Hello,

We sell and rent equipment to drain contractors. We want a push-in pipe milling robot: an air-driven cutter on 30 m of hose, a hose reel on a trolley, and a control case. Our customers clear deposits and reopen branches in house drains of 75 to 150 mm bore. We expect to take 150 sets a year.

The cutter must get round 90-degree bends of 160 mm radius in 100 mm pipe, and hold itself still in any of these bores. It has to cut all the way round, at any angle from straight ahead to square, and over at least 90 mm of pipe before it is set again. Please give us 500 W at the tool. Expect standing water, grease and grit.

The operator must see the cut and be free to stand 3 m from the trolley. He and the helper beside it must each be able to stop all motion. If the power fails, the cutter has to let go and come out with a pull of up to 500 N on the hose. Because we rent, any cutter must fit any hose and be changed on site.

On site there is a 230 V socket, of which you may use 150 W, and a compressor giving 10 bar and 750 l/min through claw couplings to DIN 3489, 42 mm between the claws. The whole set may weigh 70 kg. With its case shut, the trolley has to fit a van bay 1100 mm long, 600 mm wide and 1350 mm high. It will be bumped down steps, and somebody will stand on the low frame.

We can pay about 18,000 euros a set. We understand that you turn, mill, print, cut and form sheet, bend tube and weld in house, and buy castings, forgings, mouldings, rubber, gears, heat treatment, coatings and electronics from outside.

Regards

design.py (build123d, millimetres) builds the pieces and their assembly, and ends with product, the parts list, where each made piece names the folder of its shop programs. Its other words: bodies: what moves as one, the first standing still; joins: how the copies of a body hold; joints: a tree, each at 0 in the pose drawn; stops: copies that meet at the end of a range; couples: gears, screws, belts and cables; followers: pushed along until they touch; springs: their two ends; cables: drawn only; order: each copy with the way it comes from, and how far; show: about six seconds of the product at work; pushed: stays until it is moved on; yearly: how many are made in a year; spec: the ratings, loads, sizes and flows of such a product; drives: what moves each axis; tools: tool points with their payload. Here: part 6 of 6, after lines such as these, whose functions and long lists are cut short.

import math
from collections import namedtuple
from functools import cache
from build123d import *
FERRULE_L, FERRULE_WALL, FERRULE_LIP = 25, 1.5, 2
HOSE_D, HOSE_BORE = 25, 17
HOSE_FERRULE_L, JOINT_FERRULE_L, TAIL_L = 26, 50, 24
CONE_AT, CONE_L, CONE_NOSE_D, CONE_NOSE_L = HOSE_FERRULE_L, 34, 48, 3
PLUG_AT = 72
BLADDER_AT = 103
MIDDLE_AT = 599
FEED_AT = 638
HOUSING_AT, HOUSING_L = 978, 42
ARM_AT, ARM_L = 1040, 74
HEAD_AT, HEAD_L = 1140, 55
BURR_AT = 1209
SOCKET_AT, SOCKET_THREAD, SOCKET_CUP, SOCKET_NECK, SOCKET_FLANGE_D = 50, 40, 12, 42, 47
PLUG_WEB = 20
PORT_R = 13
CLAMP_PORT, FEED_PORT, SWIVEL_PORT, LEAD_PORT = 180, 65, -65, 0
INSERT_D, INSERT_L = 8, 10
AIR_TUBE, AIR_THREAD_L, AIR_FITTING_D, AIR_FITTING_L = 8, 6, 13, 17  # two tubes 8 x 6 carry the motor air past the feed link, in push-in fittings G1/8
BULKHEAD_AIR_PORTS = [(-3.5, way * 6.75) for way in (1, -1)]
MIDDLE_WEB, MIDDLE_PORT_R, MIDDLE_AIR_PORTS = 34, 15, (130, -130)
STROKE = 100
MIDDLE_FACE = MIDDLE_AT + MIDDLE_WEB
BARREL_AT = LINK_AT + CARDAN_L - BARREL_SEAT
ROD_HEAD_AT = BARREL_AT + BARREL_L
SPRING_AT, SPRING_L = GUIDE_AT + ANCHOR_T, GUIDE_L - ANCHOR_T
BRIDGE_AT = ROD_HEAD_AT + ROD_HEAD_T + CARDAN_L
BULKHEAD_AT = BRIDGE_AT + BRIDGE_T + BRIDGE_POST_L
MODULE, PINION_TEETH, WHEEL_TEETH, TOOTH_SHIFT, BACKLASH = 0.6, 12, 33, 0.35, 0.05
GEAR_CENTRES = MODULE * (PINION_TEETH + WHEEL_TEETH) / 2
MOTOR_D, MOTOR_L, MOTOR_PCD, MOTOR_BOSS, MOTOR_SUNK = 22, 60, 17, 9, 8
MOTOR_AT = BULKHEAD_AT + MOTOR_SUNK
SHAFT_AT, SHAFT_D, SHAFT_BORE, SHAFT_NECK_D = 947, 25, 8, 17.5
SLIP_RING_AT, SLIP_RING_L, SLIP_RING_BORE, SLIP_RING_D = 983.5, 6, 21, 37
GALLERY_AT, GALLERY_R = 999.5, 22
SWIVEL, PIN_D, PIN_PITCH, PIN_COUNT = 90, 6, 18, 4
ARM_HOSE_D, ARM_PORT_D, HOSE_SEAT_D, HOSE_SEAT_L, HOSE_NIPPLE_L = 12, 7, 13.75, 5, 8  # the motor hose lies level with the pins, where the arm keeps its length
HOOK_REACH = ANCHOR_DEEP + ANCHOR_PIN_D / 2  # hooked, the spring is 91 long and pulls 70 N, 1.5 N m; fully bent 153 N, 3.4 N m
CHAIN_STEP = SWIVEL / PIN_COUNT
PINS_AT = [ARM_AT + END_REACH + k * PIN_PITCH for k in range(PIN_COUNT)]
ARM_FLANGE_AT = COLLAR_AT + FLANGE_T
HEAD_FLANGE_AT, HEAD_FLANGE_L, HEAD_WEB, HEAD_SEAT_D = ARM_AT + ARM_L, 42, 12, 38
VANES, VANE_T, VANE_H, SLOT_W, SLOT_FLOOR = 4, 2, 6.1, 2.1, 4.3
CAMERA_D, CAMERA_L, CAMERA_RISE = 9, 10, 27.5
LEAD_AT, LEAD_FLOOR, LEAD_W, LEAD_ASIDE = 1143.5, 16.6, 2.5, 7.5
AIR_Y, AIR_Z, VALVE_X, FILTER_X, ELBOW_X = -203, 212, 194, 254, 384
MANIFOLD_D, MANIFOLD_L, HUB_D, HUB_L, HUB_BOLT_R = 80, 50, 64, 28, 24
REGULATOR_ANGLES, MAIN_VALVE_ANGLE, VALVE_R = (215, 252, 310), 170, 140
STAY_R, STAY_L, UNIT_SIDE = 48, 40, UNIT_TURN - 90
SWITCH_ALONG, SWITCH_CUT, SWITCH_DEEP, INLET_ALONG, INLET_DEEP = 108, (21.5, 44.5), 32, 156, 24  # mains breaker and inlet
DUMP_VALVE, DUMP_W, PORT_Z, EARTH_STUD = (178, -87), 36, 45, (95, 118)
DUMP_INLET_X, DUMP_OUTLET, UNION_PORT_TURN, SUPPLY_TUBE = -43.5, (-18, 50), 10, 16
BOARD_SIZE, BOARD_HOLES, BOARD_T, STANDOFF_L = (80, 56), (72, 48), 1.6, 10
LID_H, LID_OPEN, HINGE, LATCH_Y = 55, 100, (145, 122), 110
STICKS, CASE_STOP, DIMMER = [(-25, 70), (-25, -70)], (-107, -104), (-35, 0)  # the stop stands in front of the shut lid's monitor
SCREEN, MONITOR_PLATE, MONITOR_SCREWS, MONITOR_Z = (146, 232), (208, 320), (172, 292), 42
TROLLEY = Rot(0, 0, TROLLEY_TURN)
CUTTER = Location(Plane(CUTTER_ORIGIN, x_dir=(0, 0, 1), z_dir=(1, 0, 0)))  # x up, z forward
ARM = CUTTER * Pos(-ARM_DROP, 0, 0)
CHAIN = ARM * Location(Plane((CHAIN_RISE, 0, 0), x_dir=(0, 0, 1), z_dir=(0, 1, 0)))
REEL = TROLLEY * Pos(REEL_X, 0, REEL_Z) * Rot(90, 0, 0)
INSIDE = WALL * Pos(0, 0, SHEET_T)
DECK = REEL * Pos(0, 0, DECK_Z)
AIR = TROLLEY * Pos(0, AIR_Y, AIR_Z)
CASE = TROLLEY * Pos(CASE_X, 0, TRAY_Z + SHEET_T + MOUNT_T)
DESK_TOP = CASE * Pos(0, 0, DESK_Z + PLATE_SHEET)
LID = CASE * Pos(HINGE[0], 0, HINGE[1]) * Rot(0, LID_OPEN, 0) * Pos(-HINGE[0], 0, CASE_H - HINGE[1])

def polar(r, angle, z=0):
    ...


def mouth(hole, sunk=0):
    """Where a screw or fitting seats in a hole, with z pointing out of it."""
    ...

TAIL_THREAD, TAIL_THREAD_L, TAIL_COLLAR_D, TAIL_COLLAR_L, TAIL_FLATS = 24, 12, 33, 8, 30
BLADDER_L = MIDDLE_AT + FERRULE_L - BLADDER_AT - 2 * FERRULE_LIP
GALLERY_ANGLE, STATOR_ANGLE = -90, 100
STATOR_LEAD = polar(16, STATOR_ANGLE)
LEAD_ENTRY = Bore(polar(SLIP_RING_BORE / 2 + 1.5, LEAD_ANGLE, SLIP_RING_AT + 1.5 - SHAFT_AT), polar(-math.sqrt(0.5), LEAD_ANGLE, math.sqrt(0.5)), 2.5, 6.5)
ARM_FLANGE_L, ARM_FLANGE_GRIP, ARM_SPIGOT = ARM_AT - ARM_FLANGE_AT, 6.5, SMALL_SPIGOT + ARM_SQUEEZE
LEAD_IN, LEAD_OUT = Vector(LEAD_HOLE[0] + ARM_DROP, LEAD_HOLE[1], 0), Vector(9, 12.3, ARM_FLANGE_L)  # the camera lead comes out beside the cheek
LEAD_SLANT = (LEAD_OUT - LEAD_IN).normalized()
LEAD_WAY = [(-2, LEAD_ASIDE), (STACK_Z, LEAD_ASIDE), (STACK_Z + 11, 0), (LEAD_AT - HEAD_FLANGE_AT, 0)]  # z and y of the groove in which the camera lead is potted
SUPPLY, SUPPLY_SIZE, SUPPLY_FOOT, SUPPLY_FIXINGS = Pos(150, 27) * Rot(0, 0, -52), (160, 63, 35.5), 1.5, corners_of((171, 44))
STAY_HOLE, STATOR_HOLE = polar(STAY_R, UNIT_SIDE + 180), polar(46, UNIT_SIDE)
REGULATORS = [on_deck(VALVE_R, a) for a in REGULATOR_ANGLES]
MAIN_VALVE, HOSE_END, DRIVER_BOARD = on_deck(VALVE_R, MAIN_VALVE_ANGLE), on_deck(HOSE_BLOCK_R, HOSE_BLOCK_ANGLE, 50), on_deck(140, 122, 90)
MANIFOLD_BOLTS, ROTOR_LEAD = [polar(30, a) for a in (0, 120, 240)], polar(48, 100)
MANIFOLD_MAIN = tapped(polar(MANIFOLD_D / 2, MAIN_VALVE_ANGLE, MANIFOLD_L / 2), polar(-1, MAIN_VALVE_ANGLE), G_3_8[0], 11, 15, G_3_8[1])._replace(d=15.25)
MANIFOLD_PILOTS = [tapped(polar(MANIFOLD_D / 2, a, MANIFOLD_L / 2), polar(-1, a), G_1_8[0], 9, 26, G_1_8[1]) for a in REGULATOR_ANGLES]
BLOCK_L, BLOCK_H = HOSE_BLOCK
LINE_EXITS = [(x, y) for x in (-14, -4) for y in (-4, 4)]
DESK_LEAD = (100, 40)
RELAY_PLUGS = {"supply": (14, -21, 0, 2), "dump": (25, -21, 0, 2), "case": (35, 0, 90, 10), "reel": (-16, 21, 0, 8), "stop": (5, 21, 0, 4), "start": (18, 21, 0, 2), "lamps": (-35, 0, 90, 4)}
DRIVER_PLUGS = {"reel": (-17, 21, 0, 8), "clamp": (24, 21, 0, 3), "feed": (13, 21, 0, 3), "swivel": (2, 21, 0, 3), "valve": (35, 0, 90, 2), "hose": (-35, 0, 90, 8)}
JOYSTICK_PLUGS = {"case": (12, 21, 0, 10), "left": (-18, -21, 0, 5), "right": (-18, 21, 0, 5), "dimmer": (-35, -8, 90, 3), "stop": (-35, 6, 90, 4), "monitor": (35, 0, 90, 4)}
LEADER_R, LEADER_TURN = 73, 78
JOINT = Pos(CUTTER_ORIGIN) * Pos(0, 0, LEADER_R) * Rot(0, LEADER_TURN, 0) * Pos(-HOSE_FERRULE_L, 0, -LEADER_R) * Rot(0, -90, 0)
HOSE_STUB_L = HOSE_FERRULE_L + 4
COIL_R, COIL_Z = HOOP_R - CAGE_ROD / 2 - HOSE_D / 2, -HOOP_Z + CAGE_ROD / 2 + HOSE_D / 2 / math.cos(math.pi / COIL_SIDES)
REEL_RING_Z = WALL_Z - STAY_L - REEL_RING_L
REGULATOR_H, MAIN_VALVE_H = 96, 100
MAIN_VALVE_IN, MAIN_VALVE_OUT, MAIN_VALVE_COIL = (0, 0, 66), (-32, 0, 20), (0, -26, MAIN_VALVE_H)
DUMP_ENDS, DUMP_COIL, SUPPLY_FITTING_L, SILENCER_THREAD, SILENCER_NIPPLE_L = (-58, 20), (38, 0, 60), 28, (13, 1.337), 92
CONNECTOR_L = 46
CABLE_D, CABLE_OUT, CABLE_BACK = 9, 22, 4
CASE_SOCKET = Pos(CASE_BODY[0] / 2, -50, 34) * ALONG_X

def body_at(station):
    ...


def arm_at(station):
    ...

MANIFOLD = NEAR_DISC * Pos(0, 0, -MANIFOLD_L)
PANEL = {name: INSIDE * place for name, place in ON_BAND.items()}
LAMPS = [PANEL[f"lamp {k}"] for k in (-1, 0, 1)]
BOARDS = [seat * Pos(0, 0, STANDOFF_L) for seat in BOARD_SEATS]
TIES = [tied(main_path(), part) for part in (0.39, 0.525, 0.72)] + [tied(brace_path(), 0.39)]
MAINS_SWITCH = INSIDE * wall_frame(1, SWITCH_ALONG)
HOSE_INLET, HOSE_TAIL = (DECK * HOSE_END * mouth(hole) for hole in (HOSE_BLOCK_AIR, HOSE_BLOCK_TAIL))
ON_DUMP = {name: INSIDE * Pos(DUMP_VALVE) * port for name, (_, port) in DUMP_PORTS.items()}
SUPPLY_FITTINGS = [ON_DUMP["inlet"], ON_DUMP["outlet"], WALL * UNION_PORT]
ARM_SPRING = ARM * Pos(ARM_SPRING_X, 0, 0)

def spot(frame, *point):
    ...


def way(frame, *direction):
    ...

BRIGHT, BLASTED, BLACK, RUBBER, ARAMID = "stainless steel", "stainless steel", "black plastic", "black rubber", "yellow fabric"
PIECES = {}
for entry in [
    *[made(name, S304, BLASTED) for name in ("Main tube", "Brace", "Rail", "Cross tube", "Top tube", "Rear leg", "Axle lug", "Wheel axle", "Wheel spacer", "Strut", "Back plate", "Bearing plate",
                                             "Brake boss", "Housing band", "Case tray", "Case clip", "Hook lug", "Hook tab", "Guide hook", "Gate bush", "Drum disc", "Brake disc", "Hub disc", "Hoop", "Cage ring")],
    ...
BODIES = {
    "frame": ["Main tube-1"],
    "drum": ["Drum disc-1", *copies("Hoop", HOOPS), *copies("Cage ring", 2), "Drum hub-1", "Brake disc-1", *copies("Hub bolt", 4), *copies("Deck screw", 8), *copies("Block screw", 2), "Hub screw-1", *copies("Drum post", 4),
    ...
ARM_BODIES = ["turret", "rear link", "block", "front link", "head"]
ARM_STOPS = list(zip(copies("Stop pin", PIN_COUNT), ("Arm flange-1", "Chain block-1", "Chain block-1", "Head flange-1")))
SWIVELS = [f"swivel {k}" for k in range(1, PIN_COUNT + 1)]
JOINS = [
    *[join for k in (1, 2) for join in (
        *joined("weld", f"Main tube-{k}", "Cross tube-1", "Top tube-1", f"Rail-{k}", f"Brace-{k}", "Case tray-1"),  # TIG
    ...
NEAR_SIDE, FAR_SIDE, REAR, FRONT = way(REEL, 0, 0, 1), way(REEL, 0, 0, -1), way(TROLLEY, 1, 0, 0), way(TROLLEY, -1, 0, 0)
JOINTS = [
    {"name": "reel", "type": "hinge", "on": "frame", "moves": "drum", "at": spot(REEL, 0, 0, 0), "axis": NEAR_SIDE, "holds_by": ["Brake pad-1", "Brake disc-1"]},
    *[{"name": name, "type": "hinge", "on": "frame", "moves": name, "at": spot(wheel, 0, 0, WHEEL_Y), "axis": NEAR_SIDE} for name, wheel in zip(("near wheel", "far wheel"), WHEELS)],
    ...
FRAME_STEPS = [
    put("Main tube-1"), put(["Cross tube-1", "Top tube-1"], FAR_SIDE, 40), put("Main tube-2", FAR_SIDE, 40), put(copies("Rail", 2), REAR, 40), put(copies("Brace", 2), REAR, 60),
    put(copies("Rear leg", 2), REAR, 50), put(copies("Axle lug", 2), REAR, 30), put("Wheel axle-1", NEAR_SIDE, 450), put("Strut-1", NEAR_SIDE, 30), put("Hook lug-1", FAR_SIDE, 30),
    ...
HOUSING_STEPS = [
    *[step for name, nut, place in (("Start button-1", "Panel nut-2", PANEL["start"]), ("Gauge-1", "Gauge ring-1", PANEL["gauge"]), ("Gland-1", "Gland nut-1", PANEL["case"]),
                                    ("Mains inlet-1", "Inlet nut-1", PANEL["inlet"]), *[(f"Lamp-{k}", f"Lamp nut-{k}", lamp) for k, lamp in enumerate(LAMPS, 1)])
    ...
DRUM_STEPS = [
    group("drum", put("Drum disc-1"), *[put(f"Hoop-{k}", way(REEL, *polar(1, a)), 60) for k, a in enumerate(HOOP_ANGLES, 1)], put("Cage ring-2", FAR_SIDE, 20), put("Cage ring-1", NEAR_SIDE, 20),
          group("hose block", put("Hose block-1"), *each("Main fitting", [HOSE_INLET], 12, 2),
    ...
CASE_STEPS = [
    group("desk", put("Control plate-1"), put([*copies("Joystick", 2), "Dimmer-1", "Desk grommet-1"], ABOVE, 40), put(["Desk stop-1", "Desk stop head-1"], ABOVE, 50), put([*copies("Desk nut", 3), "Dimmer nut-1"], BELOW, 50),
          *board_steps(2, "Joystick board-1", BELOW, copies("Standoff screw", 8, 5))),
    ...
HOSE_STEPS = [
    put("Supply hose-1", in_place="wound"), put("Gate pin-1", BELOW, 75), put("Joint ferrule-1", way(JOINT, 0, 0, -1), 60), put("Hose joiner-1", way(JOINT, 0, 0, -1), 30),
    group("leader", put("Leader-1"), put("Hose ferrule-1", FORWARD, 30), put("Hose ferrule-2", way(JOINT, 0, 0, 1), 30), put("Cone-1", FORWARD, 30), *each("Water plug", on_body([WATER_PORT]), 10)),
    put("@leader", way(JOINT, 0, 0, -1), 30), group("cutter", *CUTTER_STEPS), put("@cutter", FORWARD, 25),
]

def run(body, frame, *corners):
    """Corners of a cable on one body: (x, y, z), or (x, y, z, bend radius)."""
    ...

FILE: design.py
def cable(d, finish, *runs):
    corners = [corner for part in runs for corner in part]
    legs = [b[1] - a[1] for a, b in zip(corners, corners[1:])]
    turns = [math.tan(math.radians(a.get_angle(b) / 2)) for a, b in zip(legs, legs[1:])]
    need = [d / 2, *[(corner[2] or 3.5 * d) * turn for corner, turn in zip(corners[1:], turns)], d / 2]
    share = [min(1, leg.length / (a + b + 0.01)) for leg, a, b in zip(legs, need, need[1:])]
    through = [(corners[0][0], corners[0][1], legs[0])]
    for k, (body, at, _) in enumerate(corners[1:-1]):
        reach = need[k + 1] * min(share[k:k + 2])
        for leg, side in ((legs[k], -1), (legs[k + 1], 1)):
            point = at + leg.normalized() * side * reach
            if (point - through[-1][1]).length > d / 2:
                through.append((body, point, leg))
    through.append((corners[-1][0], corners[-1][1], legs[-1]))
    return {"d": d, "finish": finish, "through": [[body, [round(v, 2) for v in at], [round(v, 4) for v in leg.normalized()]] for body, at, leg in through]}


def pair(d, apart, *runs):
    """A red and a black core side by side; apart is the way from one to the other."""
    step = Vector(apart).normalized() * d / 2
    return [cable(d, finish, *[[(body, at + step * side, radius or 7 * d) for body, at, radius in part] for part in runs]) for side, finish in ((1, RED), (-1, BLACK))]


def plug(body, board, place, rise):
    """From a plug straight up off its board."""
    return run(body, board, (*place[:2], BOARD_T), (*place[:2], rise))


def relay_plug(name, rise):
    return plug("frame", BOARDS[1], RELAY_PLUGS[name], rise)


def under_desk(name, place, deep):
    """From the joystick board into the back of a control."""
    return plug("frame", BOARDS[2], JOYSTICK_PLUGS[name], deep + 5) + run("frame", DESK_TOP, (*place, -17 - deep), (*place, -deep))


def behind(place, deep, lead=14):
    """Straight into the back of a panel unit."""
    return run("frame", place, (0, 0, -deep - lead), (0, 0, -deep))


def under_tie(tie, *ends):
    return run("frame", tie, *[(math.hypot(CABLE_OUT, CABLE_BACK), 0, z) for z in ends])


def arc(body, frame, r, start, end, z):
    steps = math.ceil(abs(end - start) / 45)
    return run(body, frame, *[(*polar(r, start + (end - start) * k / steps, z), 60) for k in range(steps + 1)])


def coiled(bodies, r, turns, angles, stations, bend):
    """Turns about the body's axis, eased in and out; the rear half on one body and the front half on the other."""
    steps, ease, lead = 6 * turns - 1, 38, 48 / turns
    first, last = (angles[0] + ease, stations[0] + lead), (angles[1] + turns * 360 - ease, stations[1] - lead)
    corners = [(angles[0], stations[0]), *[[a + (b - a) * k / steps for a, b in zip(first, last)] for k in range(steps + 1)], (angles[1], stations[1])]
    return [run(bodies[2 * k >= len(corners)], CUTTER, (*polar(r * (0.8 if k in (0, len(corners) - 1) else 1), *corner), bend))[0] for k, corner in enumerate(corners)]


def in_bladder(start, angles, end, lead):
    """The turns round the core give 60 mm of slack for assembly, and close up as the bladder shortens."""
    x, y, z = start
    turns = coiled(("frame", "frame"), 17, 3, angles, (BLADDER_AT + 45, MIDDLE_AT - 42), 60)
    return run("frame", CUTTER, start, (x, y, z + lead)) + turns + run("frame", CUTTER, *[polar(MIDDLE_PORT_R, angles[1], station) for station in (MIDDLE_AT - 24, end)])


def round_link(port, angles, tip, *ends):
    """Between the anchor's arms into the guide, where the turns round the feed link give the slack for its stroke."""
    start = run("frame", CUTTER, *[polar(MIDDLE_PORT_R, port, MIDDLE_FACE + z) for z in (tip, AIR_FITTING_L + 12)], polar(17.8, angles[0], BARREL_AT))
    return start + coiled(("frame", "carriage"), 22.2, 4, angles, (SPRING_AT + 3, BRIDGE_AT - 15), 26) + run("carriage", CUTTER, *ends)


def in_leader(d, finish, angle, end):
    x, y, _ = polar(4.2, angle)
    corner = (x, y, (x - LEADER_R) * math.tan(math.radians(LEADER_TURN / 2)), LEADER_R - x)
    return cable(d, finish, run("frame", JOINT, (x, -y, JOINT_FERRULE_L)), run("frame", CUTTER, corner, (x, y, CONE_AT + 6), polar(PORT_R, angle, SOCKET_AT - 2), polar(PORT_R, angle, end)))


BLUE, RED, GREY, NIPPLE_TIP = "#1f6fd0 plastic", "#c02020 plastic", "dark grey plastic", 7.5
PILOTS = ("clamp", "feed", "swivel")
LID_EDGE = SCREEN[0] / 2 + 17
PLUG_FACE = PLUG_AT + PLUG_WEB
SUPPLY_END, LEAD_Z = SUPPLY_SIZE[0] / 2, 22

# Supply rails
#   230 V, 2 A, by a cord with a 30 mA RCD plug: sealed inlet, two-pole breaker, potted power supply; earth to its own stud on the back plate.
#   24 V, 6.3 A: power supply to the relay board, fused 3 A; always on for the monitor, the controllers and the camera.
#   24 V switched, 1.7 A: behind two force-guided 8 A relays in series. Each stop button breaks both coils, on two channels; the green button sets them only if both have dropped.
#   5 V, 0.5 A: a regulator each on the joystick board and the driver board.
#   Air, 9 to 10 bar, 650 l/min: claw coupling, cock, filter, dump valve, union, hollow axle, manifold. It is not oiled, so the window jet stays clean.
# Drivers and inputs
#   Dump valve 0.17 A: relay contacts, own lead; it vents the manifold when a stop is pressed, while motor valve and regulators vent their own lines.
#   Three lamps 20 mA, for power, ready and run: relay board, a lead each.
#   Rotation motor 0.6 A, limited to 0.78 A: H-bridge on the driver board, by hose cable, bayonet contacts and motor lead.
#   Air motor: motor valve 0.33 A on a MOSFET of the driver board; air by the hose's bore, core hose, two coiled tubes, hollow shaft and arm hose.
#   Clamp 3 bar, feed 5 bar and swivel 8 bar: a regulator each, 0.13 A, set by 0 to 10 V from the driver board; air by three 4 mm tubes.
#   Camera and LEDs 5 V 0.2 A: driver board, hose cable, head slip ring, camera lead; video returns by the reel slip ring and the case cable.
#   Joysticks, their buttons for spindle and clamp, and the dimmer: inputs of the joystick board, which talks to the driver board on RS-485.
#   The driver board senses the switched rail, and clears every command when it falls. No brake or encoder: the operator steers by camera.
CABLES = [
    cable(5, GREY, behind(PANEL["inlet"] * Pos(0, -4, 0), INLET_DEEP, 28)[::-1], behind(MAINS_SWITCH * Pos(0, -12, 0), SWITCH_DEEP, 20)),
    cable(6, GREY, behind(MAINS_SWITCH * Pos(0, 14, 0), SWITCH_DEEP, 36)[::-1], run("frame", INSIDE * SUPPLY, (-SUPPLY_END - 20, -8, LEAD_Z), (-SUPPLY_END, -8, LEAD_Z))),
    cable(2.5, "#9ab52a plastic", behind(PANEL["inlet"] * Pos(0, 5, 0), INLET_DEEP, 12)[::-1], run("frame", INSIDE, (*EARTH_STUD, 38), (*EARTH_STUD, 7))),
    cable(4, GREY, relay_plug("supply", 62), run("frame", INSIDE * SUPPLY, (SUPPLY_END + 18, 8, 72), (SUPPLY_END + 18, 8, LEAD_Z), (SUPPLY_END, 8, LEAD_Z))),
    *pair(1.6, REAR, relay_plug("dump", 67), run("frame", INSIDE * Pos(DUMP_VALVE), (*DUMP_COIL[:2], 77), DUMP_COIL)),
    cable(4, GREY, relay_plug("stop", 62), run("frame", INSIDE, (44, 70, 72)), behind(PANEL["stop"], 45, 18)),
    *pair(1.6, REAR, relay_plug("start", 56), run("frame", INSIDE, (48, 30, 66)), behind(PANEL["start"], 40)),
    *[core for k, lamp in enumerate(LAMPS, -1) for core in pair(
        1, NEAR_SIDE, plug("frame", BOARDS[1], (RELAY_PLUGS["lamps"][0], 2.5 * k), 15 + 3 * k), run("frame", INSIDE, (-42 + 3 * k, -20, 22 + 3 * k), (-36 + 3 * k, 30, 24 + 3 * k)), behind(lamp, 14))],
    cable(4, GREY, relay_plug("reel", 20), run("frame", INSIDE, (*STATOR_HOLE[:2], 30)), run("frame", REEL, (*STATOR_HOLE[:2], 112), polar(31, UNIT_SIDE, 112))),
    cable(SUPPLY_TUBE, "black plastic", run("frame", AIR, (ELBOW_X, 0, 9), (ELBOW_X, 0, 49)), run("frame", PANEL["air"], (0, 0, 18), (0, 0, -16.1)), run("frame", ON_DUMP["inlet"], (0, 0, 6))),
    cable(SUPPLY_TUBE, "black plastic", run("frame", ON_DUMP["outlet"], (0, 0, 6), (0, 0, 97.2)), run("frame", SUPPLY_FITTINGS[2], (0, 0, 45), (0, 0, 6))),
    cable(6, BLUE, behind(PANEL["gauge"], 42, 20)[::-1], run("frame", INSIDE, (-8, -80, 50)), run("frame", ON_DUMP["gauge"], (0, 0, 40), (0, 0, 6))),
    cable(5, GREY, plug("frame", BOARDS[2], JOYSTICK_PLUGS["case"], 66), behind(CASE * CASE_SOCKET, 12, 16)),
    cable(CABLE_D, "black rubber", run("frame", CASE * CASE_SOCKET, (0, 0, CONNECTOR_L), (0, 0, CONNECTOR_L + 20)),  # 5 m long, drawn without its spare loops
          run("frame", TROLLEY, (600, -74, 1010, 150), (700, -102, 920, 300), (800, -135, 826, 60), (850, -178, 804, 40), (790, -205, 830, 60), (690, -205, 856, 300), (560, -215, 878, 200), (478, -180, 862, 100)),
          *[under_tie(tie, 25, -25) for tie in TIES[2::-1]], run("frame", TROLLEY, (150, -172, 415, 45)), under_tie(TIES[3], -25, 12),
          run("frame", TROLLEY, (360, -180, 289)), run("frame", PANEL["case"], (0, 0, 43)), run("frame", BOARDS[1], (85.6, 0, 6), (*RELAY_PLUGS["case"][:2], 6.2))),

    *[cable(4, GREY, under_desk(name, place, deep)) for name, place, deep in (("left", STICKS[0], 32), ("right", STICKS[1], 32), ("dimmer", DIMMER, 22), ("stop", CASE_STOP, 45))],
    cable(6, "black rubber", plug("frame", BOARDS[2], JOYSTICK_PLUGS["monitor"], 30), run("frame", DESK_TOP, (*DESK_LEAD, -42), (*DESK_LEAD, 26)),
          run("lid", LID, (LID_EDGE + 22, -40, 14, 80), (LID_EDGE + 24, -94, 35), (LID_EDGE, -94, 35))),

    cable(4, GREY, run("drum", REEL, polar(23, 100, REEL_RING_Z + 3), (*ROTOR_LEAD[:2], REEL_RING_Z + 3), (*ROTOR_LEAD[:2], 0)), plug("drum", BOARDS[0], DRIVER_PLUGS["reel"], 50)[::-1]),
    cable(12, BLUE, run("drum", MANIFOLD * mouth(MANIFOLD_MAIN), (0, 0, 8), (0, 0, VALVE_R - MANIFOLD_D / 2)), run("drum", DECK * MAIN_VALVE, MAIN_VALVE_IN)),
    cable(12, BLUE, run("drum", DECK * MAIN_VALVE, MAIN_VALVE_OUT, (-68, 0, MAIN_VALVE_OUT[2])), run("drum", DECK, (-45, -60, BLOCK_H / 2)), run("drum", HOSE_INLET, (0, 0, 128), (0, 0, 8))),
    *pair(1.6, way(DECK * MAIN_VALVE, 1, 0, 0), plug("drum", BOARDS[0], DRIVER_PLUGS["valve"], 108), run("drum", DECK * MAIN_VALVE, (*MAIN_VALVE_COIL[:2], 118), MAIN_VALVE_COIL)),
    *[cable(6, BLUE, run("drum", MANIFOLD * mouth(hole), (0, 0, 8), (0, 0, VALVE_R - 13 - MANIFOLD_D / 2)), run("drum", DECK * unit, (-13, 0, REGULATOR_H + 12))) for hole, unit in zip(MANIFOLD_PILOTS, REGULATORS)],
    *[cable(4, GREY, plug("drum", BOARDS[0], DRIVER_PLUGS[name], 112 + 5 * k), arc("drum", DECK, 100 - 6 * k, 165, angle - 8, 122 + 5 * k), run("drum", DECK * unit, (-36, 16, 122 + 5 * k), (0, 16, 122 + 5 * k), (0, 16, REGULATOR_H + 8)))
      for k, (name, angle, unit) in enumerate(zip(PILOTS, REGULATOR_ANGLES, REGULATORS))],
    *[cable(4, BLUE, run("drum", DECK * unit, (13, 0, REGULATOR_H + 12), (13, 0, 150 - 8 * k)), arc("drum", DECK, 172, angle + 22, 375, 150 - 8 * k), run("drum", DECK * HOSE_END, (*exit, 150 - 8 * k), (*exit, BLOCK_H - 10)))
      for k, (angle, unit, exit) in enumerate(zip(REGULATOR_ANGLES, REGULATORS, (LINE_EXITS[2], LINE_EXITS[1], LINE_EXITS[0])))],
    cable(4, GREY, plug("drum", BOARDS[0], DRIVER_PLUGS["hose"], 60), run("drum", DECK * HOSE_END, (*LINE_EXITS[3], 70), (*LINE_EXITS[3], BLOCK_H - 10))),
    cable(HOSE_D, "#101010 plastic", run("drum", DECK * HOSE_END, (BLOCK_L / 2 + TAIL_COLLAR_L + HOSE_STUB_L, 0, BLOCK_H / 2), (190, 0, BLOCK_H / 2, 200)),
          run("drum", DECK, (*polar(390, 112, BLOCK_H / 2), 250), (*polar(385, 142, BLOCK_H / 2), 350), polar(COIL_R - HOSE_D + 1, 158, BLOCK_H / 2))),

    *[in_leader(4, BLUE, angle, SOCKET_AT + SOCKET_CUP - NIPPLE_TIP) for angle in (CLAMP_PORT, FEED_PORT, SWIVEL_PORT)],
    in_leader(4, GREY, LEAD_PORT, PLUG_AT - INSERT_L),
    *[cable(4, BLUE, in_bladder(polar(PORT_R, a, PLUG_FACE + NIPPLE_TIP), (a, a), MIDDLE_AT - NIPPLE_TIP, 16)) for a in (FEED_PORT, SWIVEL_PORT)],
    cable(4, GREY, in_bladder(polar(PORT_R, LEAD_PORT, PLUG_AT + INSERT_L), (LEAD_PORT, LEAD_PORT), MIDDLE_FACE - INSERT_L, 28)),
    *[cable(AIR_TUBE, BLUE, round_link(a, (a, a - math.copysign(5, a)), 2, polar(21.3, a - math.copysign(5, a), BRIDGE_AT + 6), (x, y, BULKHEAD_AT - AIR_FITTING_L - 7), (x, y, BULKHEAD_AT - 2)))
      for (x, y), a in zip(BULKHEAD_AIR_PORTS, MIDDLE_AIR_PORTS)],  # PA12, 15 bar, heat-set as coils
    cable(4, BLUE, round_link(SWIVEL_PORT, (-30, -45), NIPPLE_TIP, *[polar(GALLERY_R, GALLERY_ANGLE, station) for station in (BRIDGE_AT - 3, BULKHEAD_AT - NIPPLE_TIP)])),
    cable(2, GREY, round_link(LEAD_PORT + 8, (35, 52), 0, polar(21.5, 90, BRIDGE_AT - 4), polar(21, 92, BRIDGE_AT + 12), (*STATOR_LEAD[:2], BULKHEAD_AT - 15), (*STATOR_LEAD[:2], SLIP_RING_AT))),
    cable(2.5, GREY, round_link(LEAD_PORT - 8, (6, 8), 0, *[(GEAR_CENTRES + 2, 0, MOTOR_AT - MOTOR_L - z) for z in (6, 0)])),
    cable(ARM_HOSE_D, "black rubber", run("turret", CHAIN, (ARM_AT + HOSE_NIPPLE_L - HOSE_SEAT_L, 0, 0)), *[run(body, CHAIN, (station + PIN_PITCH / 2, 0, 0)) for body, station in zip(ARM_BODIES[1:4], PINS_AT)],
          run("head", CHAIN, (HEAD_FLANGE_AT - HOSE_NIPPLE_L + HOSE_SEAT_L, 0, 0))),  # a wire spiral inside bears the swivel air; it bends to R43
    cable(1.4, GREY, run("turret", body_at(SHAFT_AT) * mouth(LEAD_ENTRY), (0, 0, -2), (0, 0, -6.6)),
          run("turret", arm_at(ARM_FLANGE_AT), tuple(LEAD_IN), tuple(LEAD_OUT + LEAD_SLANT * 0.6), (16.8, 11, ARM_FLANGE_L + 3), (17.4, 8.3, ARM_FLANGE_L + 9)),  # from here it lies on the cheeks
          *[run(body, ARM, (17.4, 8.3, station + PIN_PITCH / 2)) for body, station in zip(ARM_BODIES[1:4], PINS_AT)],
          run("head", ARM, (LEAD_FLOOR + 0.9, LEAD_ASIDE, HEAD_FLANGE_AT - 3), *[(LEAD_FLOOR + 0.9, y, HEAD_FLANGE_AT + z) for z, y in LEAD_WAY[1:3]],
              (LEAD_FLOOR + 0.8, 0, LEAD_AT + 0.4, 4.3), (CAMERA_RISE + 2, 0, LEAD_AT + 0.8))),
]

product = {
    "name": "Pipe milling robot with hose reel and control case",
    "yearly": 150,
    "pieces": PIECES,
    "bodies": BODIES,
    "joins": JOINS,
    "joints": JOINTS,
    "stops": [*[{"joint": "lid", "at": angle, "between": ["Case-1", "Case lid-1"]} for angle in (0, -LID_OPEN)],
              {"joint": "feed", "at": 0, "between": ["Rod head-1", "Link barrel-1"]}, {"joint": "feed", "at": STROKE, "between": ["Link rod-1", "Link key-1"]},
              *[{"joint": name, "at": angle, "between": list(pair)} for name, pair in zip(SWIVELS, ARM_STOPS) for angle in (0, CHAIN_STEP)]],
    "couples": [{"follows": "pinion", "drive": "rotation", "ratio": -WHEEL_TEETH / PINION_TEETH, "between": ["Pinion-1", "Hollow shaft-1"]}],
    "followers": [{"joint": f"vane {k}", "between": [f"Vane-{k}", "Motor cylinder-1"], "pushed": True} for k in range(1, VANES + 1)],

    "springs": [{"copy": "Return spring-1", "from": ["frame", spot(CUTTER, 0, 0, SPRING_AT)], "to": ["carriage", spot(CUTTER, 0, 0, ROD_HEAD_AT)]},
                {"copy": "Arm spring-1", "from": ["turret", spot(ARM_SPRING, 0, 0, ARM_AT - HOOK_REACH)], "to": ["head", spot(ARM_SPRING, 0, 0, HEAD_FLANGE_AT + HOOK_REACH)]},
                # The two sleeves are air actuators, whose own rubber draws them back; their carcasses stretch with them
                *[{"copy": copy, "from": ["frame", spot(CUTTER, 0, 0, FEED_AT + FERRULE_LIP)], "to": ["carriage", spot(CUTTER, 0, 0, HOUSING_AT - FERRULE_LIP)]} for copy in ("Feed sleeve-1", "Feed cords-1")],
                *[{"copy": copy, "from": ["turret", spot(ARM, 0, 0, ARM_FLANGE_AT)], "to": ["head", spot(ARM, 0, 0, HEAD_AT - FERRULE_LIP)]} for copy in ("Arm sleeve-1", "Arm cords-1")]],
    "drives": [
        {"joint": "feed", "by": ["Middle bulkhead-1", "Drive bulkhead-1"], "rated": 400, "peak": 900, "speed": 15},  # 5 bar on the sleeve's 50 bore give 980 N; spring and rubber, at 40 Shore A, take 50 drawn in, 545 at full stroke
        {"joint": "rotation", "by": ["Gear motor-1", "Gear motor shaft-1"], "rated": 5.5, "peak": 7.1, "speed": 30},  # 2.2 N m and 14 rpm through 12:33; peak at the driver's 0.78 A
        {"joint": SWIVELS[0], "by": ["Arm sleeve-1", "Link plate-1"], "rated": 4.8, "peak": 11.6, "speed": 5},  # 8 bar on the sleeve's 44 bore, 11 off the chain, give 13.4 N m
        # Fully bent, the rubber, at 40 Shore A, takes 4.9 and the spring 3.4 of it. In a narrow pipe the wall holds the rear hinges straight and the front one bends first:
        # the burr then leads the camera from 42 off the body's axis, and in a pipe of 75 the body gives way by 4.
        {"joint": "spindle", "by": ["Motor cylinder-1", "Rotor-1"], "rated": 0.4, "peak": 0.8, "speed": 90000},  # 8.9 cm3 a turn; 0.63 kW at 15,000 rpm, peak at stall
    ],
    "tools": [{"on": "Burr-1", "at": spot(ARM, 0, 0, BURR_AT + 25), "payload_kg": 0.2}],
    "cables": CABLES,
    "order": FRAME_STEPS + HOUSING_STEPS + DRUM_STEPS + CASE_STEPS + HOSE_STEPS,
    "show": [
        {"move": {"reel": 60}, "seconds": 0.8},
        {"move": {"feed": 40, "spindle": 720, **{name: CHAIN_STEP for name in SWIVELS}}, "seconds": 1.4},
        {"move": {"rotation": 65, "feed": STROKE, "spindle": 1440}, "seconds": 1.2},
        {"move": {"rotation": -65, "feed": 60, "spindle": 2160}, "seconds": 1.4},
        {"move": {"rotation": 0, "feed": 0, "spindle": 2880, "reel": 0, **{name: 0 for name in SWIVELS}}, "seconds": 1.4},
    ],
    "spec": {"grams": 62000, "volts": 230, "watts": 150, "flows": [
        {"of": "air", "bar": 3, "in": spot(CUTTER, *polar(PORT_R, CLAMP_PORT, PLUG_AT + 4)), "out": spot(CUTTER, -15, 0, BLADDER_AT + BLADDER_L / 2), "bore": 1.5},  # clamp
        {"of": "air", "bar": 5, "in": spot(CUTTER, *polar(MIDDLE_PORT_R, FEED_PORT, MIDDLE_AT + 6)), "out": spot(CUTTER, -18, 0, BARREL_AT), "bore": 1.5},  # feed
        {"of": "air", "bar": 8, "in": spot(CUTTER, *polar(GALLERY_R, GALLERY_ANGLE, BULKHEAD_AT + 8)), "out": spot(ARM, 0, -17, ARM_AT + ARM_L / 2), "bore": 1.5},  # swivel
    ]},
}
